Subject: dual syringe bioprinter for the bench

Hello,

We supply equipment to university tissue-engineering groups. They ask for a small dual syringe bioprinter that dots and draws hydrogel on glass slides. Each gel comes as two liquids that set once they meet, so both syringes feed one needle, and the ratio must be free to change during a print. Plan on 50 machines a year.

It takes two disposable 1 mL Luer-lock syringes, standard Luer needles (ISO 80369-7) and four microscope slides at a time. Slides are 1 mm thick and measure 75 x 25 mm, 76 x 26 mm or 3 x 1 inch. The needle must reach all of every slide except a 5 mm border. We need dosing steps of 0.1 microlitre or finer, dots placed within 0.1 mm, and moves at 50 mm/s across the slides. The slides should sit at about 37 °C, and all four should leave for the incubator together.

The machine stands in a clean bench and is wiped with 70 per cent alcohol. With everything at the end of its travel it must stay within 350 mm wide, 420 mm deep and 500 mm high. One person carries it, so 6 kg at most. It runs from our 12 V, 120 W adapter.

Whatever the gel touches must come off by hand. If a needle blocks, nothing may burst or fly off. If the power fails, the needle must not sink into the work.

This is a mid-priced instrument: cost matters, but not ahead of dosing. The labs' own technicians repair it, with hand tools and catalogue spares. Our workshop and regular suppliers cover machining, welding, sheet metal, moulding, casting, 3D printing, plating, painting and circuit boards.

Regards

# The design

**What the gels ask for**

A ratio that changes during a print needs two separate plunger drives. A 1 mL syringe has a 4.7 mm bore, so 1 mm of plunger is 17.3 µL, and a 0.1 µL step means less than 0.006 mm of plunger travel. Dosing takes about 7 N: 2 N for the seal and 5 N for nearly 3 bar in the gel. The hard case is a blocked needle, where the drive's stall force becomes pressure.

**Syringes on the head, not beside the machine**

Fixed syringes with tubes would give a light head. But half a metre of 1 mm tube holds 0.39 mL, over a third of a syringe. The syringes therefore ride on the head, which then weighs about 0.5 kg. Air pressure would drive them with less hardware, but the dose would then depend on viscosity and the ratio would drift. Screws set volume directly.

**One arm over a sliding bed**

The slides lie side by side at 28.5 mm pitch. The head moves across them, the bed moves front to back, and a cantilever arm moves up and down in a tower on the left. A portal with a slim second column would fit the width and be stiffer. It would also need a second lifting screw kept in step, and would close off the bed's open right side.

The price is sag. Two 6 mm rods carry the head up to 153.5 mm from their root. If each bends alone, 5 N gives 5 × 153.5³ / (3 × 205,000 × 127) = 0.23 mm. The end cap ties the rods together and reduces this. Rods of 8 mm would sag 0.07 mm, but they add 76 g and need 15 mm bushings in the carriage. The bed's levelling screws take out the part that grows evenly across the slides, so 6 mm stays.

**A bed longer than its deck**

The flat deck is 110 mm long, because the display takes the slope in front. Fixed rods would need 45 mm of bushing, 120 mm of travel and two 11 mm ends: 187 mm. So the rods travel with the bed through two fixed bearing blocks, each 32.6 mm long. The rods are 8 mm thick because the bed's middle travels up to 60 mm from the middle of the blocks.

**Belts across, a screw for height**

At 50 mm/s a 1 mm pitch screw would turn at 3,000 rpm, too fast for a small stepper. A 16-tooth pulley moves the belt 32 mm a turn, so 94 rpm is enough, and 200 steps give 0.16 mm each; the drivers' sixteenth steps give 0.01 mm. A 0.24 N m motor at 5.09 mm radius pulls 47 N at most and 31 N running. A 0.5 kg head needs a few newtons. The motor is oversized, but X and Y share one spare.

The arm and head weigh 10 N together. An M4 x 0.7 screw lifts them with 45 N available. Its lead angle is 3.6 degrees against a friction angle near 10, so it holds without power. It is slow, at 1.5 mm/s.

**Keeping the needle off the glass**

Z homes upward, so its switch needs no setting for needle length. Downward, an aluminium block clamped in a slot of the tower's rear panel stops the arm. The user jogs the needle onto a spare 1 mm slide laid on the glass, stores that height, pushes the block up to the arm and clamps it. A 600 N clamp with two faces at 0.2 friction holds 240 N, against 70 N of drive and 10 N of weight.

**Plunger drives that must not burst anything**

Each 28 mm motor has an M6 x 1 screw as its shaft: 1/200 mm a step, or 0.087 µL. A 2 mm lead would miss the target in whole steps. The motors stand 28.5 mm apart. Motors of 42 mm would widen the head by 28 mm and cost 14 mm of reach at the tower.

At full current 0.06 N m gives 60 / (2.7 × 0.235) = 95 N, or 55 bar. So resistors soldered to the board, chosen on a force gauge, fix each driver's current where its pusher stalls at 20 N. That is 11.5 bar in the syringe and 14 N on the needle hub. If the screw's friction falls it can be 19 N, too near the 23 N to which a Luer slip is proved, so the needle locks into a collar.

The plunger stands 32 mm in front of the screw, so 20 N makes a couple of 0.64 N m. A 6 mm guide rod with a ball bushing keeps the pusher from cocking.

**Everything wet comes off in one piece**

Both syringes and the needle lock onto a clear manifold with a Y channel, and all four snap into sprung jaws from the front together. About 50 µL stands mixed between the fork and the needle's tip, so a new ratio arrives that much late.

The slides lie in a carrier inside a lift-out tray, with a 2.5 mm aluminium plate and a 48 W foil heater beneath.

**Making fifty a year**

Fifty a year pays for no moulds. The base, tower and bed carriage are laser-cut, folded steel, 1.5 mm in the main frames and 1.0 mm in the panels and floor, powder-coated against alcohol. The gantry and X carriage combine many bores and bosses, so they are printed in nylon powder and their bearing and rod seats are reamed. Head parts are printed in resin, and the manifold in a biocompatible grade with its Luer cones milled to gauge. The tray and display housing are PETG. Bearing blocks, end blocks and the stop are milled aluminium, and lead nuts are turned brass.

Resin creeps under screws. The syringe motors therefore stand on steel spacers bonded into the head frame, and the clamping force runs from metal to metal.

**Leads that move**

The head's two motor leads share a sleeve, clipped at both ends, with 280 mm of length for a span of 250 mm at most. A nylon rod inside bows it backward, away from the tray. The bed's leads hang in a free loop of 28 mm radius behind the base. Drives and heater have separate fuses.

**Building and repairing it**

The Y drive goes on the deck first. The arm is built with its rods and carriers and slid into the open tower, where the rods are set parallel in full view; the panels close it last. The bed, floor, electronics and side plates follow, then the head, built on the bench. The X, Y and Z motors, belts, bushings and switches are catalogue parts, and their plug-in drivers are reached behind the side plates.

**Check against the brief**

- Size: met. 294 mm wide with the memory card in, about 375 mm deep over the bed's whole travel with its lead loop, and 445 mm high with the arm up.
- Mass: met by estimate, about 5.4 kg of the 6 kg allowed: sheet steel 3.0, motors 0.8, rods and bushings 0.5, the rest 1.1. The margin is thin, so the first machine must be weighed.
- Reach: met. With the head at its left stop and the slides centred, the needle misses 0.75 mm at the outer edge of a 25 mm slide and 1.25 mm of a 26 mm one. Play of slide, carrier, tray and locating frame can raise this to 2.35 mm. The home switch trips 1.1 ± 0.8 mm before the stop, so a head that halts there misses at most 2.35 + 1.9 = 4.25 mm of the 5 mm allowed. A lane pitch of 30.5 mm would put the outer slides 1.5 × 2 = 3 mm further out, and the needle would miss up to 5.35 mm even at the stop. Lengthwise it misses at most 0.7 mm.
- Speed: met across the slides, 55 mm/s on both axes. The arm lifts at only 1.5 mm/s.
- Placement within 0.1 mm: to be tested, with arm sag the main doubt. If the rods bend alone, the head tilts by 5 × 153.5² / (2 × 205,000 × 127) = 0.0023, and the needle's tip, 76.5 mm below them, shifts 0.17 mm. The end cap must bring that down. Were the rods' ends, 172 mm out, held parallel, 0.17 × (1 − 153.5 / 172) = 0.02 mm would be left there, and 0.03 mm at the worst place, 115 mm out. The head's weight also lies in front of the rods and twists the pair, which shifts the tip front to back, so the test must measure both directions. If the test shows over 0.1 mm, 8 mm rods must replace them.
- Dose step: met, 0.087 µL. Thread play and up to 0.05 mm at the thumb disc are lost when a plunger reverses.
- Free ratio: met, each plunger has its own motor and driver. But the 50 µL that stands mixed can set when dosing pauses; we ask the buyer how soon the gels set, to fix the longest pause.
- Slides and Luer fittings: met. The recesses are 76.6 x 26.4 mm, and the cones are gauged.
- 37 °C at the slides: to be tested. An air space lies under them. With the plate at 60 °C and the room at 22 °C, about 8 W/m²K comes in and 10 leaves in still air, so the glass settles near 39 °C. A clean bench's air stream will pull it lower. If that takes the slides below 37 °C, the tray's 14.4 mm air space must be made shallower.
- Four slides out together: met, in the tray.
- Wet parts off by hand: met, they snap out forward and unscrew without tools.
- Alcohol wiping: to be tested on the printed resin. Parts that craze must be printed in nylon instead, but the manifold, which must stay tight, in another biocompatible resin.
- Blocked needle: to be tested, and the test holds up the release. It rests on the 20 N stall. If screw friction falls from 0.15 to 0.10, pressure reaches 15.4 bar, so every manifold is proved at 1.5 × 15.4 = 23 bar; 16 bar would spare only 4%. The proof is made with a blocked needle locked on, which pulls the collar with 19 × 23 / 15.4 = 28 N. Its thread has about 8 mm² of root behind the needle's lugs, so that is 3.5 N/mm², little for the resin. The disposable syringes take the same pressure, so the test must include them. An untrimmed spare driver could reach 55 × 15.4 / 11.5 = 74 bar at that lower friction, so the syringe drivers are soldered to the board with their current fixed by resistors, and a dead one costs a board. The syringe motors' plugs fit no other driver's socket. Motors and screws differ, so each pusher must still be shown to stall at 20 N or less.
- Power failure: met, the screw locks itself.
- Supply: met. The heater's 48 W and at most 36 W for the drives make 84 W.
- Repair with hand tools and catalogue spares: partly met. The X, Y and Z motors, belts, bushings and switches are catalogue parts; the syringe motors, whose screws are turned down for the top bearing, the controller board, lead nuts, the Z coupler and printed parts come from us, and after a change of syringe motor or controller board, the pusher's stall must be measured with a force gauge, and the driver's resistor changed if it is over 20 N. We ask the buyer whether spares kept in stock by us would do.
- Cost: not costed. Quotes for fifty machines must be added up before release.

Known trade-offs: the stop, set with a spare slide, keeps the needle 1 mm off the glass. A drop under about π × 1³ / 6 = 0.5 µL doesn't bridge that, so finer dots need the stop set with a thinner gauge. No axis has an encoder, so lost steps go unseen. This stays open: the firmware must home X, Y and Z again after each print and report any shift, and the user must check the plungers against the syringes' scales. The plungers have no end switches and are jogged to each syringe. The lock collar makes the outlet's cone harder to mill: 1.3 mm is free between cone and thread, so a 1 mm cutter goes round it.

design.py (build123d, millimetres) builds the pieces and their assembly, and ends with product, the parts list, where each made piece names the folder of its shop programs. Its other words: bodies: what moves as one, the first standing still; joins: how the copies of a body hold; joints: a tree, each at 0 in the pose drawn; stops: copies that meet at the end of a range; couples: gears, screws, belts and cables; followers: pushed along until they touch; springs: their two ends; cables: drawn only; order: each copy with the way it comes from, and how far; show: about six seconds of the product at work; bends: pressed aside as the other moves; carries: the load of its use; yearly: how many are made in a year; spec: the ratings, loads, sizes and flows of such a product; drives: what moves each axis; tools: tool points with their payload. Part 1 of 4:

FILE: design.py
"""Cantilever bioprinter: bed on Y, arm on Z, head on X, two motor-driven 1 mL syringes into one needle."""
import math

from build123d import *


# ---------------------------------------------------------------- stock and fits
T, T_COVER = 1.5, 1.0                    # sheet that carries; sheet that covers
M2_CLEAR, M25_CLEAR, M3_CLEAR, M4_CLEAR, M5_CLEAR = 2.4, 2.9, 3.4, 4.5, 5.5
CLINCH_HOLE, INSERT_HOLE = 4.2, 4.0
CSK_D = 6.72                             # ISO 10642 M3
PILOT_22, PILOT_29 = 1.7, 2.3            # for tapping screws 2.2 and 2.9
PRESS, BUSH_PRESS = 0.04, 0.07           # interference in plastics: of a rod; of a bushing or bearing
SLIP, LEAD_IN = 0.02, 0.4                # play of a rod in a reamed hole
ROD_D, Y_ROD_D = 6, 8
LM6LUU, LM8LUU, LM6UU = (6, 12, 35), (8, 15, 45), (6, 12, 19)
GROOVES, GROOVE_W = {LM6LUU: (27, 11.5), LM8LUU: (35, 14.3), LM6UU: (13.5, 11.5)}, 1.1     # length over both grooves, diameter
NEMA17, NEMA17_L, NEMA17_HOLES = 42, 34, 31
NEMA11, NEMA11_L, NEMA11_HOLES = 28, 30, 23
MOTOR_PILOT, SHAFT_D, SHAFT_FLAT, SHAFT_L = 22, 5, 2, 24
SWITCH_L, SWITCH_W, SWITCH_T, SWITCH_HOLES, SWITCH_REACH = 19.8, 10.2, 6.4, 9.5, 7.3
LEVER_PIVOT, LEVER_L, LEVER_W, LEVER_BUMP, LEVER_FREE = (-8, 7.6), 14.5, 4, 1.9, 22
STRIKE = 9.6                             # a striker stops so far from a switch's holes; the switch trips at 10.7 +-0.8
SWITCH_SLOT = M2_CLEAR + 2               # the Y and Z switches are set once, by 1 mm either way
P_CLIP_W, P_CLIP_T, P_CLIP_REACH = 9.5, 1.2, 8.5         # nylon cable clips
SLEEVE_BORE, BED_LEAD_BORE = 6.4, 4.6                    # of those clips

# ---------------------------------------------------------------- base
BASE_W, FRONT = 250, -65
REAR = 107
RISER_H = 15
FOOT_H, RISER_WALL, RISER_LAP, FLOOR_FLANGE = 4, 3, 4, 13
RISER_Z = FOOT_H + T_COVER
SHELL_Z, LIP_Z, DECK_Z, SLOPE = RISER_Z + RISER_H, 32, 88, 42
SLOPE_L = (DECK_Z - LIP_Z) / math.sin(math.radians(SLOPE))
DECK_FRONT = FRONT + SLOPE_L * math.cos(math.radians(SLOPE))
ON_SLOPE = Location((0, FRONT, LIP_Z), (SLOPE, 0, 0))
MID_X, MID_Y = BASE_W / 2, (FRONT + REAR) / 2
RISER_SCREWS = [(-44, -78), (-44, 78), (-118, 51)]          # of one half, from the base's middle
FLOOR_SCREWS = [(MID_X + s * x, MID_Y + s * y) for s in (1, -1) for x, y in RISER_SCREWS]
SHELL_SCREWS, TAB_SCREWS = FLOOR_SCREWS[:2] + FLOOR_SCREWS[3:5], FLOOR_SCREWS[2::3]
FEET = [(MID_X + x, MID_Y + y) for x in (-108, 108) for y in (-76, 76)]
SIDE_SCREWS = [(-58, 25.5), (12, 81), (90, 81), (100, 27)]  # y, z
DONOR_PORTS, DONOR_PORT_Z = [(12, 12, 2.4), (26, 8, 3.5)], 35
LIP_RELIEF = 3                                              # a notch at each end of the lip's bend
ROCKER, JACK, REAR_GROMMET = (70, 52), (40, 52), (150, 62)  # x, z in the rear wall
BOARD_AT, BOARD_L, BOARD_W, BOARD_T, POST_H = (128, 3), 120, 88, 1.6, 25
BOARD_Z = FOOT_H + POST_H
BOARD_HOLES = [(u, v) for u in (4, BOARD_L - 7) for v in (4, BOARD_W - 4)]
POSTS = [(BOARD_AT[0] + u, BOARD_AT[1] + v) for u, v in BOARD_HOLES]
DRIVER_PITCH, DRIVER_V, DRIVER_H, DRIVER_ROWS = 19, 30, 13.5, 12.7
DRIVERS = [(BOARD_L / 2 + DRIVER_PITCH * k, DRIVER_V) for k in range(-2, 3)]   # left syringe, right syringe, Z, X, Y
SOCKETS = {"power": (6, 52), "heater": (6, 68), "thermistor": (16, 83), "z switch": (26, 83), "x switch": (36, 83),
           "y switch": (46, 83), "display 1": (68, 82), "display 2": (96, 82), "usb": (BOARD_L - 1.3, 60),
           **{name: (u, 6) for name, (u, v) in zip(("left", "right", "z", "x", "y"), DRIVERS)}}
SINK_L, SINK_W, SINK_H, SINK_FIN, SINK_BASE = 9, 9, 11, 1, 2   # one on each module's chip, between its rows of pins

# ---------------------------------------------------------------- display
DISPLAY_AT, DISPLAY_PLATE_T, DISPLAY_PLATE_L, DISPLAY_PLATE_W = (66.75, 41.75), 2, 149, 66
HOUSING_L, HOUSING_W, HOUSING_H, HOUSING_WALL, HOUSING_FACE = 108.5, 50.5, 18, 1.6, 2
DISPLAY_PCB_H = 9
PLATE_SCREWS = [(u, v) for u in (-50.75, 91.75) for v in (-30, 30)]
HOUSING_SCREWS = [(u, v) for u in (-44.5, 49.5) for v in (-21, 21)]
WINDOW, KNOB, BUTTON, CARD = (-10.5, 3), (39.5, 4.75), (39.5, -15), (-55.75, 0.5, 6.45)
CARD_SLOT_W, CARD_SLOT_Z, CARD_FLARE = 24.6, (6.2, 8.8), 1  # for an SD card, 24 x 2.1
ON_DISPLAY = ON_SLOPE * Location(DISPLAY_AT)

# ---------------------------------------------------------------- tower and Z axis
TOWER_W, TOWER_D, TOWER_H, TOWER_R, TOP_BEND_R = 95.5, 105, 252, 12, 9
INSIDE_H, INSIDE_Z = TOWER_H - 2 * T, DECK_Z + T
FRAME_SCREWS = [(x, y) for x in (9, 80) for y in (15, 89)]
FRONT_PANEL_SCREWS = [(13, 6.2), (70.5, 6.2), (89.3, 51)]
REAR_PANEL_SCREWS = [(13, TOWER_D - 6.2), (70.5, TOWER_D - 6.2), (89.3, 75)]
SINGLE_SCREWS, DOUBLE_SCREWS = [(13, 51), (13, 69)], [(80, 31), (80, 51), (80, 69)]
PANEL_SCREWS = FRONT_PANEL_SCREWS + REAR_PANEL_SCREWS
TOWER_SCREWS = SINGLE_SCREWS + DOUBLE_SCREWS + PANEL_SCREWS
FEEDER_HOLES = [(57.7, 9), (26.7, 9), (26.7, 40), (57.7, 40)]
SLOT_Y, SLOT_Z, SEAM_Y = (60, 86), (117, 315), 63
TAB_L, TAB_Z, TAB_BEND, TAB_SCREW, SLEEVE_RISE = 19, (118.5, 146), 60, (-7.5, 123.5), 45   # holds the head's sleeve in the slot
ON_TAB = Location((TOWER_W, SLOT_Y[1], 0), (0, 0, 90 - TAB_BEND)) * Rot(90, 0, 0)
Z_RODS, Z_SCREW, Z_PITCH, Z_SCREW_L = [(17, 60), (78, 41)], (52.5, 45), 0.7, 230
Z_ROD_L, Z_MOTOR_PILOT, Z_MOTOR_EARS = INSIDE_H - 0.2, 12, 17.5
Z_MOTOR_SCREWS = [(Z_SCREW[0] + s * Z_MOTOR_EARS, Z_SCREW[1] + s * Z_MOTOR_EARS) for s in (-1, 1)]
FOOT_NUTS = FRAME_SCREWS + Z_MOTOR_SCREWS[:1]               # the motor's other nut is in the double carrier
COUPLER_D, COUPLER_L, COUPLER_Z, COUPLER_SCREWS, Z_SHAFT_D = 10, 18, 91, (4.5, 13.5), 3
DOUBLE_WEB_Y, STEADY_Z = 23, 322
FOOT_GROMMET, GROMMET_HOLE, GROMMET_BORES = (23, 20.5), 14, (4.6, 7)     # the plugs pass the holes, the grommets grip the leads
NUT_HUB, NUT_FLANGE, NUT_FLANGE_T, NUT_PCD, NUT_COLLAR = 9, 22, 3, 16, 5
NUT_HOLES = [(NUT_PCD / 2 * math.cos(math.radians(a)), NUT_PCD / 2 * math.sin(math.radians(a))) for a in (45, 135, 225, 315)]
# Z homes upward, with the needle 57 mm over the glass, so its switch is the same for every needle and tray
Z_TRAVEL = (-80, 40)

# ---------------------------------------------------------------- arm and X axis
ARM_Y, ARM_Z, X_ROD_GAP = 72, 241.5, 30
X_ROD_START, X_ROD_L, X_MOTOR_X, X_BELT_SPAN = 59, 220, 47.5, 222
GANTRY_LOW, GANTRY_HIGH, GANTRY_FLOOR, GANTRY_FACE = -21.5, 20.5, 6, 94
Z_FLOOR = ARM_Z + GANTRY_LOW + Z_TRAVEL[0]
Z_SWITCH_X, Z_STRIKER_X, Z_STRIKER_T = 73, (74, 84), 8
Z_SWITCH_Z = ARM_Z + GANTRY_HIGH + Z_TRAVEL[1] + STRIKE
BUSHING_TOP = INSIDE_Z + INSIDE_H - T - ARM_Z - Z_TRAVEL[1]                 # the left bushing is the upper stop
GANTRY_POST, GUIDE_FACE = BUSHING_TOP - 4, 40.5
X_SWITCH_Z, GUIDE_SCREWS, GUIDE_EYE = 24.5, [(15, 9.5), (22, 9.5)], (33, 35)
CAP_X, CAP_L, CAP_W, CAP_H, CAP_BOSS, CAP_POCKET, CAP_SEAT, CAP_SINK = 267, 21.5, 18, 41, 1, 12, 12, 4.5
IDLER_X, BRACKET_H, BRACKET_W = X_MOTOR_X + X_BELT_SPAN, 13, 11
AXLE_D, AXLE_GROOVE, AXLE_GRIP, CLIP_T = 3, 2.3, BRACKET_H + 0.35, 0.6
TEETH, BELT_PITCH, BELT_W, BELT_BACK, TOOTH_R, TOOTH_OUT = 16, 2, 6, 0.63, 0.55, 0.2     # GT2
PITCH_R = TEETH * BELT_PITCH / (2 * math.pi)
PULLEY_R, PULLEY_FLANGE, PULLEY_SCREW = PITCH_R - 0.254, 13, -7.5
CARRIAGE_L, CARRIAGE_W, CARRIAGE_LOW, CARRIAGE_HIGH = 37, 24, -23, 24
CLAMP_Y, CLAMP_SCREWS = 5.4, [(0, -5.3), (0, 5.3)]
TENSIONER, TAIL_END, TAIL_Z, TAIL_SLOT = (-21.3, 7.8), -9, -5.3, 1     # its tail lies under the belt clamp
X_RANGE = (-53.5, 66.5)

# ---------------------------------------------------------------- head, from its middle between the X rods
HEAD_X, SYRINGE_GAP = 181, 28.5
SYRINGE_Y, GUIDE_Y, SCREW_Y = -36, -22.5, -4                # depths
FRAME_W, FRAME_WALL, FRAME_T, FRAME_Z, FRAME_SCREWS_HEAD = 58, 4, 6, 27.5, [(-9, -2.5), (9, -2.5)]
X_STOP = HEAD_X + X_RANGE[0] - FRAME_W / 2
X_SWITCH_X = X_STOP - STRIKE
LUG_W, LUG_Z, CLIP_Z, CLIP_SCREW_Y, SLEEVE_D = 10, (6, 14), (0.5, 6.5), -23, 6.5
CLIP_W, CLIP_JAW, CLIP_JAW_L, CLIP_BARB, JAW_PRESS = 41.5, 2.7, 13, 0.7, 0.2   # a jaw is drawn so far into the barrel
REAR_SCREW, SLEEVE_SCREW = (0, 14), (-P_CLIP_REACH, 38)
# Each motor stands clear of the resin on three steel spacers that fill its corner notches. A foot screw clamps spacer and motor, metal on
# metal, at 0.3 N m; its head stays off the resin too. The spacers are bonded into the frame with epoxy
MOTOR_GAP, HEAD_GAP, HEAD_POCKET, BOND = 0.2, 0.2, (7.4, 5.6, 2.2), 0.1
MOTOR_SPACER_D, MOTOR_SPACER_SHANK, MOTOR_SPACER_BORE = 5, 4, 2.7
MOTOR_SPACER_L = FRAME_T - HEAD_POCKET[2] + HEAD_GAP        # of its shank
MOTOR_FACE_Z, MOTOR_PLATE_T = FRAME_Z + FRAME_T + MOTOR_GAP + NEMA11_L, 6
UNITS = (-SYRINGE_GAP / 2, SYRINGE_GAP / 2)
GUIDE_V, SYRINGE_V = GUIDE_Y - SCREW_Y, SYRINGE_Y - SCREW_Y
REAR_MOTOR_SCREWS = [(u + math.copysign(NEMA11_HOLES / 2, u) * a, SCREW_Y + NEMA11_HOLES / 2 * b)
                     for u in UNITS for a, b in ((1, -1), (1, 1), (-1, 1))]
FRONT_BELL, TIE_NOTCH, SCREW_PAD = 7.2, 2.3, 1              # screws from both ends take 3 of a front bell's threads each, with 1.2 between their tips
SCREW_D, SCREW_LEAD, SCREW_L, BEARING = 6, 1, 92, (4, 13, 5)
FOOT_SEAT, GUIDE_SEAT, GUIDE_TAP = 3, 4.5, 6.5              # the guide rod passes the motor plate, and is screwed to frame and cap
GUIDE_FOOT = FRAME_Z + FRAME_T - FOOT_SEAT - MOTOR_FACE_Z
GUIDE_L = SCREW_L + GUIDE_SEAT - GUIDE_FOOT
PUSHER_W, PUSHER_T, PUSHER_Z, THUMB_Z, THUMB_D, THUMB_T = 24, 8, (59.5, 55.5), 3, 10.5, 1.3
PUSHER_FLOOR, BARREL_FLANGE = -1, (11.5, 17, 1.2)
THUMB_SLOT, THUMB_FLARE, STEM_SLOT = (THUMB_D + 0.3, THUMB_T + 0.05), (3, 1), 4.6
NECK_JAW, NECK_L, NECK_BARB, NECK_SLIT, NECK_PRESS = 1.8, 9.5, 0.4, 0.8, 0.1   # sprung jaws under the barrel's flange
KEEPER_X, KEEPER_L, KEEPER_T, KEEPER_PRESS = (3.5, 8.7), 13, 2, 0.3            # sprung fingers, drawn so far into the flange
BARREL_D, BARREL_BORE, BARREL_FLOOR, TICK = 6.6, 4.7, -75, 5.8   # 1 mL syringe, from under its flange; 0.1 mL a tick
PLUNGER_L, SEAL_L, STROKE = 87.5, 5, 58.5
LUER_CONE, LUER_BORE, LUER_GAUGE = 4.0, 4.25, 0.75          # ISO 80369-7: cone 3.970 to 4.035 and socket 4.225 to 4.270, so far from their ends
LUER_TAPER, LUER_DEPTH, LUER_SOCKET = 0.06, 6, 7.5          # pushed in so far, a cone is 0.02 tight
LOCK_LEAD, LOCK_CREST, LOCK_ROOT, LOCK_LUGS, LUG_ANGLE = 5, 7, 8, 7.8, 60     # ISO 80369-7 lock: two starts, right hand
LUG_DROP, LUG_RISE = 1.65, 0.87                             # a lug starts so far under the inlet's rim, and so far over the collar's ridge
MANIFOLD_Z, MANIFOLD_L, MANIFOLD_W, MANIFOLD_H, INLET_H, OUTLET_L, CHANNEL_D = -31.3, 37, 10, 14, 7.5, 8.5, 1.2
HUB_L, NEEDLE_TIP_Z = 17.5, 165
PLUNGER_RATED, PLUNGER_STALL, PROOF_BAR = 13, 20, 23        # newtons at the drivers' fixed current; the manifold's test pressure
PLUNGER_DOWN = [z + THUMB_Z - PLUNGER_L - MOTOR_PLATE_T - BARREL_FLOOR for z in PUSHER_Z]

# ---------------------------------------------------------------- bed and Y axis
Y_RODS, Y_ROD_Z = (134, 226), 101.5
Y_BLOCK_Y = 53.5
BLOCK_W, BLOCK_FOOT, BLOCK_BARREL, BLOCK_SHOULDER, BLOCK_CROWN, BLOCK_H = 34, 8, 22, 18, 15, 21.5
CIRCLIP_GAP = GROOVES[LM8LUU][0] - 2 * GROOVE_W
BLOCK_L = CIRCLIP_GAP - 0.2
BLOCK_HOLES = [(x, y) for x in (-13.5, 13.5) for y in (-8.5, 8.5)]
BLOCK_SCREWS = [(rod + x, Y_BLOCK_Y + y) for rod in Y_RODS for x, y in BLOCK_HOLES]
BLOCK_AXIS, BLOCK_BORE = Y_ROD_Z - DECK_Z - T, LM8LUU[1]   # H7
Y_MOTOR, Y_SWITCH_X, GROMMET = (177, 60), 154, (177, 28)
Y_MOTOR_SCREWS = [(Y_MOTOR[0] + a * NEMA17_HOLES / 2, Y_MOTOR[1] + b * NEMA17_HOLES / 2) for a in (-1, 1) for b in (-1, 1)]
Y_IDLER_D, Y_IDLER_H, SPACER_D = 10, 9, 6
SPACER_L = Y_ROD_Z - Y_IDLER_H / 2 - DECK_Z - T
BED_AT, TABLE_Z, TABLE_W, TABLE_L, TABLE_FACE = (182, 52), 115, 130, 190, 22
ANCHOR_X = 198.3
BELT_LAP, BED_CLIP, HEATER_PATCH_Y = 10, (150, 139), 108
YOKE_W, YOKE_T, YOKE_H, YOKE_POST, YOKE_WINDOW, YOKE_TONGUE = 28, 7, 12.2, 4, 8.8, 6.5     # tensions the Y belt
YOKE_GAP, YOKE_SCREWS = 2, (-9.5, 9.5)                           # its screws set the gap from 0 to 5
Y_BELT_T = BELT_BACK + TOOTH_OUT + TOOTH_R
YOKE_AT = (Y_MOTOR_SCREWS[2][0] + Y_IDLER_D / 2 + Y_BELT_T + YOKE_POST / 2, BED_AT[1] + TABLE_L / 2 + YOKE_GAP + YOKE_T / 2)
END_W, END_T, END_LOW, END_HIGH, END_CHAMFER, END_SEAT = 18, 11, 8, 10, 3, 6
Y_ROD_ROOM = 0.5                                                 # behind each end of a rod: its blocks slide to meet the carriage's flanges
Y_ROD_L = TABLE_L - 2 * (T + END_T - END_SEAT + Y_ROD_ROOM)
BED_W, BED_L, BED_Z, BED_Y = 130, 160, 128, 51
BED_T = 2.5                                                      # thick enough for its countersinks
LEVEL_SCREWS = [(x, y) for x in (-59, 59) for y in (-73.5, 73.5)]
SPRING_D, SPRING_WIRE, SPRING_FREE = 7.4, 0.7, 11
SEAT_D, SEAT_T, SEAT_H, SEAT_BORE = 10, 1.8, 3.8, 3.2
SEAT_SPIGOT = SPRING_D - 2 * SPRING_WIRE + 2 * PRESS             # the spring's end coil keeps the seat captive
SPRING_L = BED_Z - BED_T - TABLE_Z - 2 * SEAT_T
TRAY_W, TRAY_L, TRAY_H, TRAY_R, TRAY_OPENING = 125, 122, 19, 5, (120.4, 112)
CARRIER_T, LANE, SLIDE, SLIDE_Y, DROP_PITCH = 3, 28.5, (25, 75, 1), 5, 20.5
RECESS = (26.4, 76.6)                                            # takes slides of 75 x 25, ISO 8037-1 (76 x 26) and 3 x 1 inch
PIT_Y, LANE_HOLES = (-51, -44), [(10, -40), (9, 51)]
FINGER_W, FINGER_UNDER, FINGER_HOLE = 15, 6, 20                  # each pit runs on, so far under its slide's end
KEY_W, KEY_L, KEY_PLAY, CARRIER_KEY = 20, 2, 0.4, (6, 4, 1.8)    # keys at the rear: locator, tray and carrier seat one way only
CARRIER_Z = TRAY_H - CARRIER_T - 0.4
LANES = [LANE * (k - 1.5) for k in range(4)]
Y_RANGE = (-58.5, 61.5)
Y_SWITCH = (Y_SWITCH_X, BED_AT[1] - TABLE_L / 2 + T + Y_RANGE[1] + STRIKE)       # struck by the carriage's front flange
Y_SWITCH_SCREWS = [(Y_SWITCH[0] + s * SWITCH_HOLES / 2, Y_SWITCH[1]) for s in (-1, 1)]

# ---------------------------------------------------------------- the arm's lower stop
# A block in a slot of the tower's rear panel, clamped from outside by a thumb screw (600 N: it holds 240 N against the drive's 70 N and the
# arm's 10 N). At each loading the needle is jogged down to a spare slide laid on the glass, that height is stored, and the block is pushed
# up to the gantry and clamped. Run down its slot, it gives a bare carriage the whole 120 mm of Z_TRAVEL
NEEDLE_GAP, STOP_RISE = SLIDE[2], 15                             # the block rises so far for needles to 38 mm
Z_RANGE = (BED_Z + CARRIER_Z + CARRIER_T + NEEDLE_GAP - NEEDLE_TIP_Z, Z_TRAVEL[1])     # with this needle and tray
STOP_RANGE = (Z_TRAVEL[0] - Z_RANGE[0], STOP_RISE)
STOP_X, STOP_W, STOP_T, STOP_SPAN, STOP_THREAD = 75, 16, 8, (-7, 10), 5      # its span is from the screw's axis
STOP_Z = ARM_Z + GANTRY_LOW + Z_RANGE[0] - STOP_SPAN[1]
STOP_KEY_L, STOP_KEY_H = 6, 0.7                                  # the key runs in the slot
STOP_SCREW_L, STOP_WASHER = 10, (5.3, 15, 1.2)                   # DIN 464 and ISO 7093
STOP_LUG_W, STOP_LUG_TIP, STOP_LUG_Y = 10, 8, TOWER_D - T_COVER - 2          # on the gantry

CUT = Mode.SUBTRACT
WAYS = {"x": (1, 0, 0), "y": (0, 1, 0), "z": (0, 0, 1)}


# ================================================================ features
def about(size, middle=0):
    return middle - size / 2, middle + size / 2


def square(pitch, x=0, y=0):
    return [(a, b) for a in about(pitch, x) for b in about(pitch, y)]


def prism(sketch, span, axis="z", mode=Mode.ADD):
    """Extrudes a sketch over a span of an axis; the sketch is drawn in the other two coordinates."""
    plane = {"x": Plane.YZ.offset(span[0]), "y": Plane.XZ.offset(-span[0]), "z": Plane.XY.offset(span[0])}[axis]
    extrude(plane * sketch, span[1] - span[0], dir=WAYS[axis], mode=mode)


def block(xs, ys, zs, mode=Mode.ADD, r=0, axis="z"):
    """A block between bounds; r rounds the edges that run along the axis."""
    spans = {"x": xs, "y": ys, "z": zs}
    span, (a, b) = spans.pop(axis), spans.values()
    with BuildSketch() as s:
        with Locations((sum(a) / 2, sum(b) / 2)):
            Rectangle(abs(a[1] - a[0]), abs(b[1] - b[0]))
        if r:
            fillet(s.vertices(), r)
    prism(s.sketch, span, axis, mode)


def outline(points, span, axis="z", mode=Mode.ADD, r=0):
    with BuildSketch() as s:
        Polygon(*points, align=None)
        if r:
            fillet(s.vertices(), r)
    prism(s.sketch, span, axis, mode)


def bosses(d, points, span, axis="z", mode=Mode.ADD):
    with BuildSketch() as s:
        with Locations(*points):
            Circle(d / 2)
    prism(s.sketch, span, axis, mode)


def holes(d, points, span, axis="z"):
    bosses(d, points, span, axis, CUT)


def slots(length, width, points, span, axis="z", angle=0):
    with BuildSketch() as s:
        with Locations(*points):
            SlotOverall(length, width, rotation=angle)
    prism(s.sketch, span, axis, CUT)


def turned(profile, at=(0, 0), axis="z", mode=Mode.ADD):
    """Revolves a profile of (radius, place along the axis) about a line through at."""
    origin = {"x": (0, *at), "y": (at[0], 0, at[1]), "z": (*at, 0)}[axis]
    radial = Vector(WAYS["y" if axis == "x" else "x"])
    with BuildSketch(Plane(origin, x_dir=radial, z_dir=radial.cross(Vector(WAYS[axis])))) as s:
        Polygon(*profile, align=None)
    revolve(s.sketch, Axis(origin, WAYS[axis]), mode=mode)


def seat(d, at, mouth, floor, axis="z"):
    """A bore from mouth to floor, with a lead-in chamfer."""
    step = math.copysign(LEAD_IN, floor - mouth)
    turned([(0, mouth), (d / 2 + LEAD_IN, mouth), (d / 2, mouth + step), (d / 2, floor), (0, floor)], at, axis, CUT)


def bent(points, t, radii=None):
    """The section of a bent sheet, from the corners of its outer face and the inner radius of each bend."""
    p = [Vector(*q) for q in points]
    ways = [(b - a).normalized() for a, b in zip(p, p[1:])]
    hand = math.copysign(1, ways[0].cross(ways[1]).Z)
    normals = [Vector(-w.Y, w.X) * hand for w in ways]
    inner = [q + (m + n) * (t / (1 + m.dot(n))) for q, m, n in zip(p, normals[:1] + normals, normals + normals[-1:])]
    with BuildSketch() as s:
        Polygon(*[(q.X, q.Y) for q in (p + inner[::-1])[::int(hand)]], align=None)
        for outside, inside, r in zip(p[1:-1], inner[1:-1], radii or [t] * len(p)):
            fillet(s.vertices().sort_by_distance(inside)[0], r)
            fillet(s.vertices().sort_by_distance(outside)[0], r + t)
    return s.sketch


def flange(at, inward, down, width, length, t, reliefs=(-1, 1), relief=1.5):
    """A square flange: at is the middle of its outer corner, inward runs into the sheet and down along the flange."""
    inward, down = Vector(inward), Vector(down)
    with BuildSketch(Plane(Vector(at) - down * 0.1, x_dir=inward, z_dir=down)) as notch:
        with Locations((2 * t, 0)):
            Rectangle(16, width, align=(Align.MAX, Align.CENTER))
        for side in reliefs:
            with Locations((2.5 * t + relief / 2 - 10, side * (width + relief) / 2)):
                SlotOverall(20, relief)
    extrude(notch.sketch, t + 0.2, dir=down, mode=CUT)
    section = Plane(at, x_dir=inward, z_dir=inward.cross(down)) * bent([(2 * t + 0.3, 0), (0, 0), (0, length)], t)
    extrude(section, width / 2, both=True)


# ================================================================ base
def make_base_shell():
    """Lip, slope, deck and rear wall in one sheet, with flanges for the side plates and the floor."""
    up_slope = Vector(0, math.cos(math.radians(SLOPE)), math.sin(math.radians(SLOPE)))
    under_slope = Vector(0, up_slope.Z, -up_slope.Y)
    deck, rear = (DECK_Z - T, DECK_Z), (REAR - T, REAR)
    with BuildPart() as p:
        section = bent([(FRONT + FLOOR_FLANGE, SHELL_Z), (FRONT, SHELL_Z), (FRONT, LIP_Z), (DECK_FRONT, DECK_Z), (REAR, DECK_Z), (REAR, SHELL_Z)], T)
        prism(section, (0.5, BASE_W - 0.5), "x")
        for x, way in ((0, 1), (BASE_W, -1)):
            notch = (x - way, x + way * 3.3)
            with Locations(ON_SLOPE * Location((x, 0, 0))):                 # the lip ends short of the side plate
                Box(2 * T + 0.4, 22, 50, mode=CUT)
            with Locations(ON_SLOPE * Location((sum(notch) / 2, SLOPE_L, 0))):   # corner reliefs
                Box(4.3, 8, 4.4, mode=CUT)
            edge = Vector(0, FRONT, LIP_Z) + up_slope * (LIP_RELIEF / 2)
            outline([(FRONT - 1, LIP_Z - LIP_RELIEF / 2), (FRONT + 2 * T, LIP_Z - LIP_RELIEF / 2),
                     *[((edge + under_slope * k).Y, (edge + under_slope * k).Z) for k in (2 * T, -1)]], sorted((x + way * (T + 0.1), notch[1])), "x", CUT)
            block(notch, (DECK_FRONT, 1.5), (DECK_Z - 5, DECK_Z + 1), CUT)
            block(notch, (101, REAR + 1), (75, DECK_Z + 1), CUT)
            flange((x, 51.25, DECK_Z), (way, 0, 0), (0, 0, -1), 99.5, 12, T, ())
            flange((x, REAR, 47.5), (way, 0, 0), (0, -1, 0), 55, 12, T, ())
            block((x + way * 4.5, x + way * 6), rear, (SHELL_Z, SHELL_Z + 3.8), CUT)
            flange(Vector(x, FRONT, LIP_Z) + up_slope * 42, (way, 0, 0), under_slope, 58, 11, T, relief=3)
            root = Vector(x, FRONT, LIP_Z) + up_slope * 20 + under_slope * 9
            with BuildSketch() as ear:                                       # takes the front side screw
                SlotCenterPoint([(a + b) / 2 for a, b in zip(SIDE_SCREWS[0], (root.Y, root.Z))], SIDE_SCREWS[0], 9.6)
            prism(ear.sketch, sorted((x, x + way * T)), "x")
            holes(CLINCH_HOLE, SIDE_SCREWS, (x, x + way * T), "x")
        flange((MID_X, REAR, SHELL_Z), (0, 0, 1), (0, -1, 0), BASE_W - 12, FLOOR_FLANGE, T, ())
        slots(15, 7, [(x, TOWER_D - 10.2) for x, y in REAR_PANEL_SCREWS[:2]], (SHELL_Z, SHELL_Z + T), angle=90)   # for a driver
        holes(CLINCH_HOLE, SHELL_SCREWS, (SHELL_Z, SHELL_Z + T))
        holes(M3_CLEAR, FRAME_SCREWS + TOWER_SCREWS + BLOCK_SCREWS, deck)
        slots(SWITCH_SLOT, M2_CLEAR, Y_SWITCH_SCREWS, deck, angle=90)
        holes(GROMMET_HOLE, [GROMMET], deck)
        outline([(13.7, 11.2), (75.5, 11.2), (75.5, 71), (29.5, 71), (29.5, 29.8), (13.7, 29.8)], deck, mode=CUT, r=1.5)   # for the Z motor and the leads
        block(about(NEMA17 + 1, Y_MOTOR[0]), about(NEMA17 + 1, Y_MOTOR[1]), deck, CUT, r=1.5)
        block(about(19.2, ROCKER[0]), rear, about(12.9, ROCKER[1]), CUT)
        holes(8.2, [JACK], rear, "y")
        holes(GROMMET_HOLE, [REAR_GROMMET], rear, "y")
        slots(30, 4, [(166 + 8 * k, 52) for k in range(9)], rear, "y", 90)         # vents
        with BuildSketch(Plane(ON_DISPLAY)) as window:
            with Locations((20.5, 0)):
                RectangleRounded(126, 46, 3)
            with Locations(*PLATE_SCREWS):
                Circle(CLINCH_HOLE / 2)
        extrude(window.sketch, -T, mode=CUT)
    return p.part


def side_plate(way):
    """A side plate on x = 0, with its floor tab pointing that way."""
    tab_x, tab_y = RISER_SCREWS[2][0] + MID_X, MID_Y + way * RISER_SCREWS[2][1]
    plate = (-way * T_COVER, 0)
    with BuildPart() as p:
        outline([(FRONT - 1.5, SHELL_Z - 1), (REAR + 1, SHELL_Z - 1), (REAR + 1, DECK_Z), (DECK_FRONT - 1.5, DECK_Z), (FRONT - 1.5, LIP_Z)],
                plate, "x", r=2)
        flange((plate[0], tab_y, SHELL_Z), (0, 0, 1), (way, 0, 0), 12, 13, T_COVER)
        holes(CLINCH_HOLE, [(way * tab_x, tab_y)], (SHELL_Z, SHELL_Z + T_COVER))
        holes(M3_CLEAR, SIDE_SCREWS, plate, "x")
        if way < 0:                                                              # for a micro USB plug
            block(plate, about(13, BOARD_AT[1] + SOCKETS["usb"][1]), about(9, BOARD_Z + 3), CUT, r=2, axis="x")
            for y, length, high in DONOR_PORTS:
                block(plate, about(length, y), about(high, DONOR_PORT_Z), CUT, r=1, axis="x")
    return p.part


def make_left_side_plate():
    return side_plate(1)


def make_right_side_plate():
    return side_plate(-1)


def make_bottom_cover():
    sheet = (0, T_COVER)
    with BuildPart() as p:
        block(about(BASE_W - 3), about(REAR - FRONT - 1), sheet, r=3)
        holes(M3_CLEAR, [(x - MID_X, y - MID_Y) for x, y in FLOOR_SCREWS], sheet)
        holes(CLINCH_HOLE, [(x - MID_X, y - MID_Y) for x, y in POSTS], sheet)
        slots(50, 4, [(20 + 10 * k, 20) for k in range(9)], sheet, angle=90)       # vents under the drivers
    return p.part


def make_riser_half():
    """One of two like halves, which meet in a lap at front and rear."""
    x, y, w, high = -(MID_X - 2), (REAR - FRONT) / 2 - 1, RISER_WALL, (0, RISER_H)
    long, short, skin = RISER_LAP - 0.15, -RISER_LAP - 0.15, w / 2 - 0.15
    with BuildPart() as p:
        outline([(x, -y), (long, -y), (long, skin - y), (short, skin - y), (short, w - y), (x + w, w - y), (x + w, y - w),
                 (long, y - w), (long, y - w + skin), (short, y - w + skin), (short, y), (x, y)], high)
        fillet(p.edges().filter_by(Axis.Z).group_by(Axis.X)[0], 1)
        bosses(9, RISER_SCREWS, high)
        for u, v in RISER_SCREWS[:2]:
            block(about(9, u), (v, math.copysign(y - 1, v)), high)
        holes(M3_CLEAR + 0.2, RISER_SCREWS, high)
    return p.part


def make_controller_board():
    with BuildPart() as p:
        block((0, BOARD_L), (0, BOARD_W), (0, BOARD_T))
        holes(3.2, BOARD_HOLES, (0, BOARD_T))
    return p.part


def sink_section():
    """Three fins on a base."""
    points = [(SINK_W / 2, 0), (-SINK_W / 2, 0)]
    for k in range(3):
        y = -SINK_W / 2 + k * (SINK_W - SINK_FIN) / 2
        points += [(y, SINK_BASE)] * (k > 0) + [(y, SINK_H), (y + SINK_FIN, SINK_H)] + [(y + SINK_FIN, SINK_BASE)] * (k < 2)
    return points


def make_heat_sink():
    with BuildPart() as p:
        outline(sink_section(), about(SINK_L), "x")
    return p.part


def make_display_plate():
    left, sill = -HOUSING_L / 2, CARD_SLOT_Z[0]
    with BuildPart() as p:
        block((left, left + DISPLAY_PLATE_L), about(DISPLAY_PLATE_W), (0, DISPLAY_PLATE_T), r=1)
        bosses(6, HOUSING_SCREWS, (DISPLAY_PLATE_T, DISPLAY_PCB_H))
        block((left + HOUSING_WALL + 0.3, -left - HOUSING_WALL - 0.3), about(HOUSING_W + 10, HOUSING_W + 5 - HOUSING_WALL - 0.3),
              (DISPLAY_PLATE_T, DISPLAY_PCB_H), CUT)
        block((left + HOUSING_WALL + 0.3, -left - HOUSING_WALL - 0.3), about(HOUSING_W + 10, -HOUSING_W - 5 + HOUSING_WALL + 0.3),
              (DISPLAY_PLATE_T, DISPLAY_PCB_H), CUT)
        outline([(left, DISPLAY_PLATE_T), (left + HOUSING_WALL, DISPLAY_PLATE_T), (left + HOUSING_WALL, sill), (left + CARD_FLARE, sill),
                 (left, sill - CARD_FLARE)], about(CARD_SLOT_W - 0.4, CARD[1]), "y")  # shuts the housing's notch under the card
        holes(PILOT_22, HOUSING_SCREWS, (0, DISPLAY_PCB_H))
        holes(M3_CLEAR, PLATE_SCREWS, (0, DISPLAY_PLATE_T))
        block((-18, 34), (-8, 8), (0, DISPLAY_PLATE_T), CUT, r=2)                   # for the ribbons
    return p.part


def make_display_housing():
    foot, face, side, flare = DISPLAY_PLATE_T, HOUSING_H - HOUSING_FACE, HOUSING_W / 2, 1.5
    left, roof = -HOUSING_L / 2, CARD_SLOT_Z[1]
    with BuildPart() as p:
        outline([(-side - flare, foot), (side + flare, foot), (side + flare, foot + 1), (side, foot + 4), (side, HOUSING_H),
                 (-side, HOUSING_H), (-side, foot + 4), (-side - flare, foot + 1)], about(HOUSING_L), "x")
        block(about(HOUSING_L), about(HOUSING_W + 2 * flare), (foot, HOUSING_H), Mode.INTERSECT, r=2.5)
        chamfer(p.faces().sort_by(Axis.Z)[-1].edges(), 0.6)
        block(about(HOUSING_L - 2 * HOUSING_WALL), about(HOUSING_W - 2 * HOUSING_WALL), (foot, face), CUT, r=1)
        bosses(5.6, HOUSING_SCREWS, (DISPLAY_PCB_H + BOARD_T, face))
        holes(M2_CLEAR, HOUSING_SCREWS, (DISPLAY_PCB_H, HOUSING_H))
        block(about(53.5, WINDOW[0]), about(28.5, WINDOW[1]), (face, HOUSING_H), CUT, r=3)
        chamfer(p.faces().sort_by(Axis.Z)[-1].inner_wires().sort_by(SortBy.LENGTH)[-1].edges(), 0.6)
        holes(8, [KNOB], (face, HOUSING_H))
        holes(5.5, [BUTTON], (face, HOUSING_H))
        outline([(left, foot), (left + HOUSING_WALL, foot), (left + HOUSING_WALL, roof), (left + CARD_FLARE, roof), (left, roof + CARD_FLARE)],
                about(CARD_SLOT_W, CARD[1]), "y", CUT)
    return p.part


# ================================================================ tower
def make_tower_frame():
    """Foot, left side and top in one bent sheet."""
    foot, top, right = (0, T), (TOWER_H - T, TOWER_H), TOWER_W + 0.5
    with BuildPart() as p:
        prism(bent([(right, 0), (-T, 0), (-T, TOWER_H), (right, TOWER_H)], T, (T, TOP_BEND_R)), (-1, TOWER_D + 1), "y")
        block((-30, right), (-1, TOWER_D + 1), (0, TOWER_H), Mode.INTERSECT, r=TOWER_R + 0.5)
        holes(M3_CLEAR, TOWER_SCREWS, (0, TOWER_H))
        holes(CLINCH_HOLE, FOOT_NUTS, foot)
        holes(M3_CLEAR, Z_MOTOR_SCREWS[1:], foot)
        holes(Z_MOTOR_PILOT + 0.2, [Z_SCREW], foot)
        holes(GROMMET_HOLE, [FOOT_GROMMET], foot)
        holes(M3_CLEAR, FEEDER_HOLES, top)
    return p.part


def tower_panel(screws, slot_edge, seam):
    """A panel with its face on y = 0, a round corner, half of the arm's slot, a folded left edge and press-nut tabs."""
    t, top, fold_x, ears = T_COVER, INSIDE_H, 10.5, (8, 229.5)
    with BuildPart() as p:
        prism(bent([(0.5, 0), (TOWER_W, 0), (TOWER_W, seam)], t, (TOWER_R - t,)), (0.2, top - 0.2))
        block((TOWER_W - t, TOWER_W), (slot_edge, seam + 10), [z - INSIDE_Z for z in SLOT_Z], CUT, r=1, axis="x")
        with BuildSketch() as corner:                                            # follows the frame's top bend
            with Locations((TOP_BEND_R, top - TOP_BEND_R)):
                Rectangle(TOP_BEND_R, TOP_BEND_R, align=(Align.MAX, Align.MIN))
                Circle(TOP_BEND_R - 0.5, mode=CUT)
        prism(corner.sketch, (0, t), "y", CUT)
        flange((fold_x, 0, sum(ears) / 2), (1, 0, 0), (0, 1, 0), ears[1] - ears[0], 10, t)
        block((0, 2), (0, t), (0, ears[0]), CUT)
        for corner, r in (((2, t / 2, ears[0] - 1.5), 3), ((0.5, t / 2, ears[1] + 1.5), 4)):     # the ears' free corners
            fillet(p.edges().filter_by(Axis.Y).sort_by_distance(corner)[0], r)
        flange((38.5, 0, 0), (0, 0, 1), (0, 1, 0), 73, 10.7, t)
        for x, y in screws[:2]:
            flange((x, 0, top), (0, 0, -1), (0, 1, 0), 9, 10.7, t)
        for z, way in ((0, 1), (top, -1)):
            flange((TOWER_W, screws[2][1], z), (0, 0, way), (-1, 0, 0), 9, 10.5, t)
        holes(CLINCH_HOLE, screws, (0, t))
        holes(CLINCH_HOLE, screws, (top - t, top))
    return p.part


def make_tower_front_panel():
    return tower_panel(FRONT_PANEL_SCREWS, SLOT_Y[0], SEAM_Y - 0.2)


def make_tower_rear_panel():
    """The slot's edge is bent in as a tab: it carries the sleeve's clip, and turns a round corner to the sleeve."""
    t, edge, (low, high) = T_COVER, SLOT_Y[1] - TOWER_D, TAB_Z
    on_tab = Location((0, -TOWER_D, -INSIDE_Z)) * ON_TAB
    tip = (on_tab * Location((-TAB_L, 0))).position
    with BuildPart() as p:
        add(tower_panel([(x, TOWER_D - y) for x, y in REAR_PANEL_SCREWS], TOWER_D - SLOT_Y[1], TOWER_D - SEAM_Y - 0.2))
        mirror(about=Plane.XZ, mode=Mode.REPLACE)
        block((TOWER_W - t, TOWER_W), (edge - 3, edge + 2.2), (low - 1.5 - INSIDE_Z, high + 1.5 - INSIDE_Z), CUT, r=0.7, axis="x")
        prism(bent([(TOWER_W, edge + 2.5), (TOWER_W, edge), (tip.X, tip.Y)], t), (low - INSIDE_Z, high - INSIDE_Z))
        with BuildSketch(Plane(on_tab)) as trim:                                 # its top slopes away under the gantry
            Polygon((-4.5, high), (-TAB_L, high), (-TAB_L, high - 14), (-6, high - 8), align=None)
            with Locations(TAB_SCREW):
                Circle(CLINCH_HOLE / 2)
        extrude(trim.sketch, -t, mode=CUT)
        ends = (STOP_RANGE[0] - STOP_THREAD / 2, STOP_RANGE[1] + STOP_SPAN[1])   # for the stop's screw and key
        block(about(M5_CLEAR, STOP_X), (-t, 0), [STOP_Z + z - INSIDE_Z for z in ends], CUT, r=1, axis="y")
    return p.part


def stop_key_outline():
    w, top, c = STOP_THREAD / 2, STOP_SPAN[1], 1
    return [(c - w, top), (w - c, top), (w, top - c), (w, top - STOP_KEY_L), (-w, top - STOP_KEY_L), (-w, top - c)]


def make_z_stop():
    """Its back on y = 0, against the rear panel; the gantry's lug lands on its top, and its key keeps it from turning."""
    with BuildPart() as p:
        block(about(STOP_W), (-STOP_T, 0), STOP_SPAN)
        outline(stop_key_outline(), (0, STOP_KEY_H), "y")
        holes(STOP_THREAD, [(0, 0)], (-STOP_T, 0), "y")
    return p.part


def make_single_rod_carrier():
    with BuildPart() as p:
        prism(bent([(23, 0), (6, 0), (6, INSIDE_H), (23, INSIDE_H)], T), (46, 74), "y")
        flange((6, 46, Z_FLOOR - INSIDE_Z - 7), (0, 1, 0), (1, 0, 0), 14, 12, T)
        holes(CLINCH_HOLE, SINGLE_SCREWS, (0, INSIDE_H))
        holes(ROD_D + SLIP, Z_RODS[:1], (0, INSIDE_H))
    return p.part


def make_double_rod_carrier():
    """Holds the second guide rod and the Z switch, and steadies the tip of the threaded rod."""
    left, right, web, top = 61, 84.8, DOUBLE_WEB_Y, (INSIDE_H - T, INSIDE_H)
    ear, steady = about(11, Z_SCREW[0]), STEADY_Z - INSIDE_Z
    with BuildPart() as p:
        prism(bent([(50, 0), (web, 0), (web, INSIDE_H), (50, INSIDE_H)], T), (left, right), "x")
        block((64, right), (50, 74), (0, T))
        block((74, right), (50, 74), top)
        block((ear[0], left), (web, web + T), (steady - 16, steady - 6))
        prism(bent([(Z_SCREW[1] + 6, steady), (web, steady), (web, steady - 6)], T), ear, "x")
        holes(CLINCH_HOLE, DOUBLE_SCREWS, (0, INSIDE_H))
        holes(CLINCH_HOLE, Z_MOTOR_SCREWS[1:], (0, T))
        holes(ROD_D + SLIP, Z_RODS[1:], (0, INSIDE_H))
        holes(5, [Z_SCREW], (steady - T, steady))
        slots(SWITCH_SLOT, M2_CLEAR, [(x, Z_SWITCH_Z - INSIDE_Z) for x in about(SWITCH_HOLES, Z_SWITCH_X)], (web, web + T), "y", 90)
    return p.part


def guide_rod(d, length):
    c = LEAD_IN
    with BuildPart() as p:
        turned([(0, 0), (d / 2 - c, 0), (d / 2, c), (d / 2, length - c), (d / 2 - c, length), (0, length)])
    return p.part


def make_z_rod():
    return guide_rod(ROD_D, Z_ROD_L)


def make_x_rod():
    return guide_rod(ROD_D, X_ROD_L)


def make_y_rod():
    return guide_rod(Y_ROD_D, Y_ROD_L)


def make_pusher_rod():
    with BuildPart() as p:
        add(guide_rod(ROD_D, GUIDE_L))
        for span in ((0, GUIDE_TAP), (GUIDE_L - GUIDE_TAP, GUIDE_L)):
            holes(3, [(0, 0)], span)
    return p.part


def make_z_coupler():
    r, c, half = COUPLER_D / 2, LEAD_IN, COUPLER_L / 2
    with BuildPart() as p:
        turned([(0, 0), (r - c, 0), (r, c), (r, COUPLER_L - c), (r - c, COUPLER_L), (0, COUPLER_L)])
        seat(Z_SHAFT_D, (0, 0), 0, half)
        seat(4, (0, 0), COUPLER_L, half)
        holes(3, [(0, z) for z in COUPLER_SCREWS], (0, r), "x")
    return p.part


def flanged_nut(thread, hole, collar):
    """A lead nut, its flange on z = 0 and its hub downward; four holes on PCD 16."""
    r, f, c = NUT_HUB / 2, NUT_FLANGE / 2, LEAD_IN
    above = [(5, NUT_FLANGE_T), (5, NUT_FLANGE_T + collar), (0, NUT_FLANGE_T + collar)] if collar else [(0, NUT_FLANGE_T)]
    with BuildPart() as p:
        turned([(0, -PUSHER_T), (r - c, -PUSHER_T), (r, c - PUSHER_T), (r, 0), (f, 0), (f, NUT_FLANGE_T), *above])
        holes(thread, [(0, 0)], (-PUSHER_T, NUT_FLANGE_T + collar))
        holes(hole, NUT_HOLES, (0, NUT_FLANGE_T))
    return p.part

def make_z_nut():
    return flanged_nut(4, 3.2, 0)


def make_pusher_nut():
    return flanged_nut(SCREW_D, 2.5, NUT_COLLAR)


# ================================================================ arm
def make_gantry():
    """Rides on the Z rods; carries the X motor, the X rods, the Z nut and the X switch."""
    low, high, floor = GANTRY_LOW, GANTRY_HIGH, GANTRY_LOW + GANTRY_FLOOR
    (left, right), motor = Z_RODS, (X_MOTOR_X, ARM_Y)
    d, outer, length = LM6LUU
    with BuildPart() as p:
        block(about(NEMA17, X_MOTOR_X), about(NEMA17 + 2, ARM_Y), (low, floor), r=3)
        bosses(16, [left], (low, GANTRY_POST))
        bosses(17, [right], (low, high))
        block((12, right[0]), (44, 50), (low, high))
        block((12, 22), (44, left[1]), (low, high))
        block((20, 30), (50, 66), (low, floor))
        block((73, 83), (right[1], ARM_Y), (low, high))
        block((X_ROD_START - 2, GANTRY_FACE), about(20, ARM_Y), (low, high), r=2)
        block((GANTRY_FACE - 10, GANTRY_FACE), (ARM_Y - 10, ARM_Y + 13.3), (high - 4, X_SWITCH_Z))
        block((GANTRY_FACE - 10, X_STOP), (ARM_Y + 10.2, ARM_Y + 13.3), (X_SWITCH_Z - 3, X_SWITCH_Z + SWITCH_T))   # the head's left stop
        bosses(12, [Z_SCREW], (low, high))
        bosses(NUT_FLANGE + 1, [Z_SCREW], (high - 13, high))
        block(Z_STRIKER_X, (DOUBLE_WEB_Y + T + 1, right[1]), (high - Z_STRIKER_T, high))    # strikes the Z switch
        outline([(ARM_Y + 10, low), (STOP_LUG_Y, low), (STOP_LUG_Y, low + STOP_LUG_TIP), (ARM_Y + 10, high - 4)],
                about(STOP_LUG_W, STOP_X), "x")                                   # lands on the Z stop
        seat(outer - BUSH_PRESS, left, GANTRY_POST, BUSHING_TOP - length)
        seat(outer - BUSH_PRESS, right, low, low + length)
        holes(d + 2, Z_RODS, (low, GANTRY_POST))
        holes(6, [Z_SCREW], (low, high))
        seat(NUT_HUB + 0.3, Z_SCREW, high, high - PUSHER_T - 0.5)
        holes(PILOT_29, [(Z_SCREW[0] + x, Z_SCREW[1] + y) for x, y in NUT_HOLES], (high - 13, high))
        seat(MOTOR_PILOT + 0.3, motor, low, low + 2.3)                            # NEMA 17
        holes(PULLEY_FLANGE + 3, [motor], (low, floor))
        holes(M3_CLEAR, square(NEMA17_HOLES, *motor), (low, floor))
        for z in about(X_ROD_GAP):
            seat(ROD_D - PRESS, (ARM_Y, z), GANTRY_FACE, X_ROD_START, "x")
        block((X_ROD_START - 2, GANTRY_FACE), about(14, ARM_Y), about(10), CUT, r=1.5, axis="x")
        holes(PILOT_22, [(X_SWITCH_X, y) for y in about(SWITCH_HOLES, ARM_Y)], (X_SWITCH_Z - 8, X_SWITCH_Z))
        holes(PILOT_29, GUIDE_SCREWS, (44, 51), "y")
    return p.part


def make_cable_guide():
    """The white arm in the tower's left gap: it keeps the X leads off the Z rod and screw."""
    span = about(12, GUIDE_SCREWS[0][1])
    with BuildPart() as p:
        block((1, 9.5), (1.5, 44), span)
        fillet(p.edges().filter_by(Axis.Z).sort_by_distance((0, 0, span[0]))[0], 4)
        fillet(p.edges().filter_by(GeomType.CIRCLE), 1.5)
        block((9.5, 39), (GUIDE_FACE, 44), span)
        bosses(12, [GUIDE_EYE], span)
        seat(8, GUIDE_EYE, span[1], span[0])
        block((GUIDE_EYE[0], GUIDE_EYE[0] + 7), about(2.6, GUIDE_EYE[1]), span, CUT)   # the leads are pressed in sideways
        holes(3.2, GUIDE_SCREWS, (GUIDE_FACE, 44), "y")
    return p.part


def make_x_carriage():
    d, outer, length = LM6LUU
    xs, front, rear = about(CARRIAGE_L), -CARRIAGE_W / 2, CARRIAGE_W / 2
    pad = PULLEY_R - TOOTH_OUT - TOOTH_R - 0.05
    first_gap = (X_MOTOR_X + BELT_PITCH / 2 - HEAD_X) % BELT_PITCH
    with BuildPart() as p:
        block(xs, (front, rear), (CARRIAGE_LOW, CARRIAGE_HIGH), r=2, axis="x")
        block(about(LUG_W - 0.4), (front - 3, front), (LUG_Z[0] + 0.7, LUG_Z[1] - 0.2), r=0.8, axis="y")
        for z in about(X_ROD_GAP):
            seat(outer - BUSH_PRESS, (0, z), xs[0], length / 2, "x")
            holes(d + 2, [(0, z)], xs, "x")
        block(about(9), about(7.4, REAR_SCREW[1]), (CARRIAGE_HIGH - 7, FRAME_Z))   # for the head's rear screw
        holes(INSERT_HOLE, [REAR_SCREW], (FRAME_Z - 5.5, FRAME_Z))
        block((-14, 14), (front, -4), (-17.5, -13.5), CUT)                        # window on the lower bushing
        block(xs, (-6.5, -3), about(BELT_W + 1.6), CUT)                           # free run of the belt
        block(xs, (CLAMP_Y, rear), about(15.4), CUT)
        block(xs, (pad, CLAMP_Y), about(BELT_W + 1), CUT)
        for k in range(-6, 6):                                                   # ribs that grip the belt's two ends
            block(about(0.8, first_gap + k * BELT_PITCH), (pad, pad + 0.6), about(BELT_W + 1))
        block((xs[1] - 4, xs[1]), about(13.6), about(14), CUT)                    # clears the idler
        holes(PILOT_22, CLAMP_SCREWS, (-2.5, CLAMP_Y), "y")
        holes(INSERT_HOLE, FRAME_SCREWS_HEAD, (front, front + 5), "y")
        holes(TAIL_SLOT, [(TAIL_END, TAIL_Z)], (CLAMP_Y - 2.6, CLAMP_Y), "y")
    return p.part


def make_belt_clamp():
    with BuildPart() as p:
        block(about(28), (CLAMP_Y, CARRIAGE_W / 2), about(15), r=1, axis="y")
        block(about(40), (CARRIAGE_W / 2 - 2.5, CARRIAGE_W / 2), (3.8, 7))
        holes(M2_CLEAR, CLAMP_SCREWS, (CLAMP_Y, CARRIAGE_W / 2), "y")
        block((-14, TAIL_END + TAIL_SLOT / 2), (CLAMP_Y, CLAMP_Y + TAIL_SLOT), about(TAIL_SLOT, TAIL_Z), CUT)
    return p.part


def make_end_cap():
    rods = [(0, z) for z in about(X_ROD_GAP)]
    with BuildPart() as p:
        block((0, CAP_L), about(CAP_W), about(CAP_H))
        fillet(p.edges(), 1.2)
        bosses(8.6, rods, (-CAP_BOSS, 0), "x")
        for rod in rods:
            seat(ROD_D - PRESS, rod, -CAP_BOSS, CAP_SEAT, "x")
        block((0, CAP_POCKET), about(14), about(BRACKET_H + 0.8), CUT)
        block((0, 6.5), about(7), (-8.4, 9.2), CUT)
        holes(M3_CLEAR, [(0, 0)], (0, CAP_L), "x")
        holes(6.2, [(0, 0)], (CAP_L - CAP_SINK, CAP_L), "x")
    return p.part


def make_idler_bracket():
    web, tip = CAP_X + CAP_POCKET - IDLER_X, -4
    low, high = about(BRACKET_H)
    with BuildPart() as p:
        prism(bent([(tip, low), (web, low), (web, high), (tip, high)], T), about(BRACKET_W), "y")
        holes(AXLE_D + SLIP, [(0, 0)], (low, high))
        holes(CLINCH_HOLE, [(0, 0)], (web - T, web), "x")
    return p.part


def make_idler_axle():
    r, g, groove = AXLE_D / 2 - 0.01, AXLE_GROOVE / 2, AXLE_GRIP      # groove for DIN 6799 2.3
    with BuildPart() as p:
        turned([(0, -1), (2.5, -1), (2.5, 0), (r, 0), (r, groove), (g, groove), (g, groove + CLIP_T + 0.05),
                (r, groove + CLIP_T + 0.05), (r, groove + 1.4), (r - 0.3, groove + 1.7), (0, groove + 1.7)])
    return p.part


# ================================================================ head
def make_head_frame():
    """Hangs on the carriage's lug, rests on its top and carries both motors."""
    back = -CARRIAGE_W / 2
    wall, plate = (back - FRAME_WALL, back), (FRAME_Z, FRAME_Z + FRAME_T)
    with BuildPart() as p:
        block(about(FRAME_W), (SCREW_Y - 15, SCREW_Y + 18), plate, r=1)
        block(about(34), wall, (-7, FRAME_Z))
        block(about(34), (back, 2), (CARRIAGE_HIGH, FRAME_Z))
        block(about(9), (CLIP_SCREW_Y - 5, wall[0]), (-7, CLIP_Z[0]))
        block((SLEEVE_SCREW[0] - 5.5, 5.5), (SCREW_Y, SLEEVE_SCREW[1] + 5.5), plate, r=4)   # tongue for the sleeve's clip
        for u in UNITS:                                                           # ears for the guide rods' feet
            block(about(12, u), (GUIDE_Y - 6, SCREW_Y), plate, r=5)
            seat(ROD_D + SLIP, (u, GUIDE_Y), plate[1], plate[1] - FOOT_SEAT)
            with Locations(Location((u, GUIDE_Y, FRAME_Z), (180, 0, 0))):
                CounterSinkHole(M3_CLEAR / 2, CSK_D / 2, FRAME_T, counter_sink_angle=90)
        holes(M3_CLEAR, [REAR_SCREW, SLEEVE_SCREW], plate)
        block(about(LUG_W), wall, (LUG_Z[0] + 0.5, LUG_Z[1]), CUT, r=1, axis="y")
        holes(M3_CLEAR, FRAME_SCREWS_HEAD, wall, "y")
        holes(PILOT_22 + 0.1, [(0, CLIP_SCREW_Y)], (-7, CLIP_Z[0]))
        holes(MOTOR_SPACER_SHANK + BOND, REAR_MOTOR_SCREWS, plate)
        for x, y in REAR_MOTOR_SCREWS:
            block(about(HEAD_POCKET[0], x), about(HEAD_POCKET[1], y), (FRAME_Z, FRAME_Z + HEAD_POCKET[2]), CUT)
    return p.part


def make_motor_spacer():
    """Its shoulder on z = 0, on the head frame; its collar reaches the floor of the motor's notch."""
    bore, r, collar, top, c = MOTOR_SPACER_BORE / 2, MOTOR_SPACER_SHANK / 2, MOTOR_SPACER_D / 2, MOTOR_GAP + TIE_NOTCH, 0.1
    with BuildPart() as p:
        turned([(bore, -MOTOR_SPACER_L), (r - c, -MOTOR_SPACER_L), (r, c - MOTOR_SPACER_L), (r, 0), (collar, 0), (collar, top), (bore, top)])
    return p.part
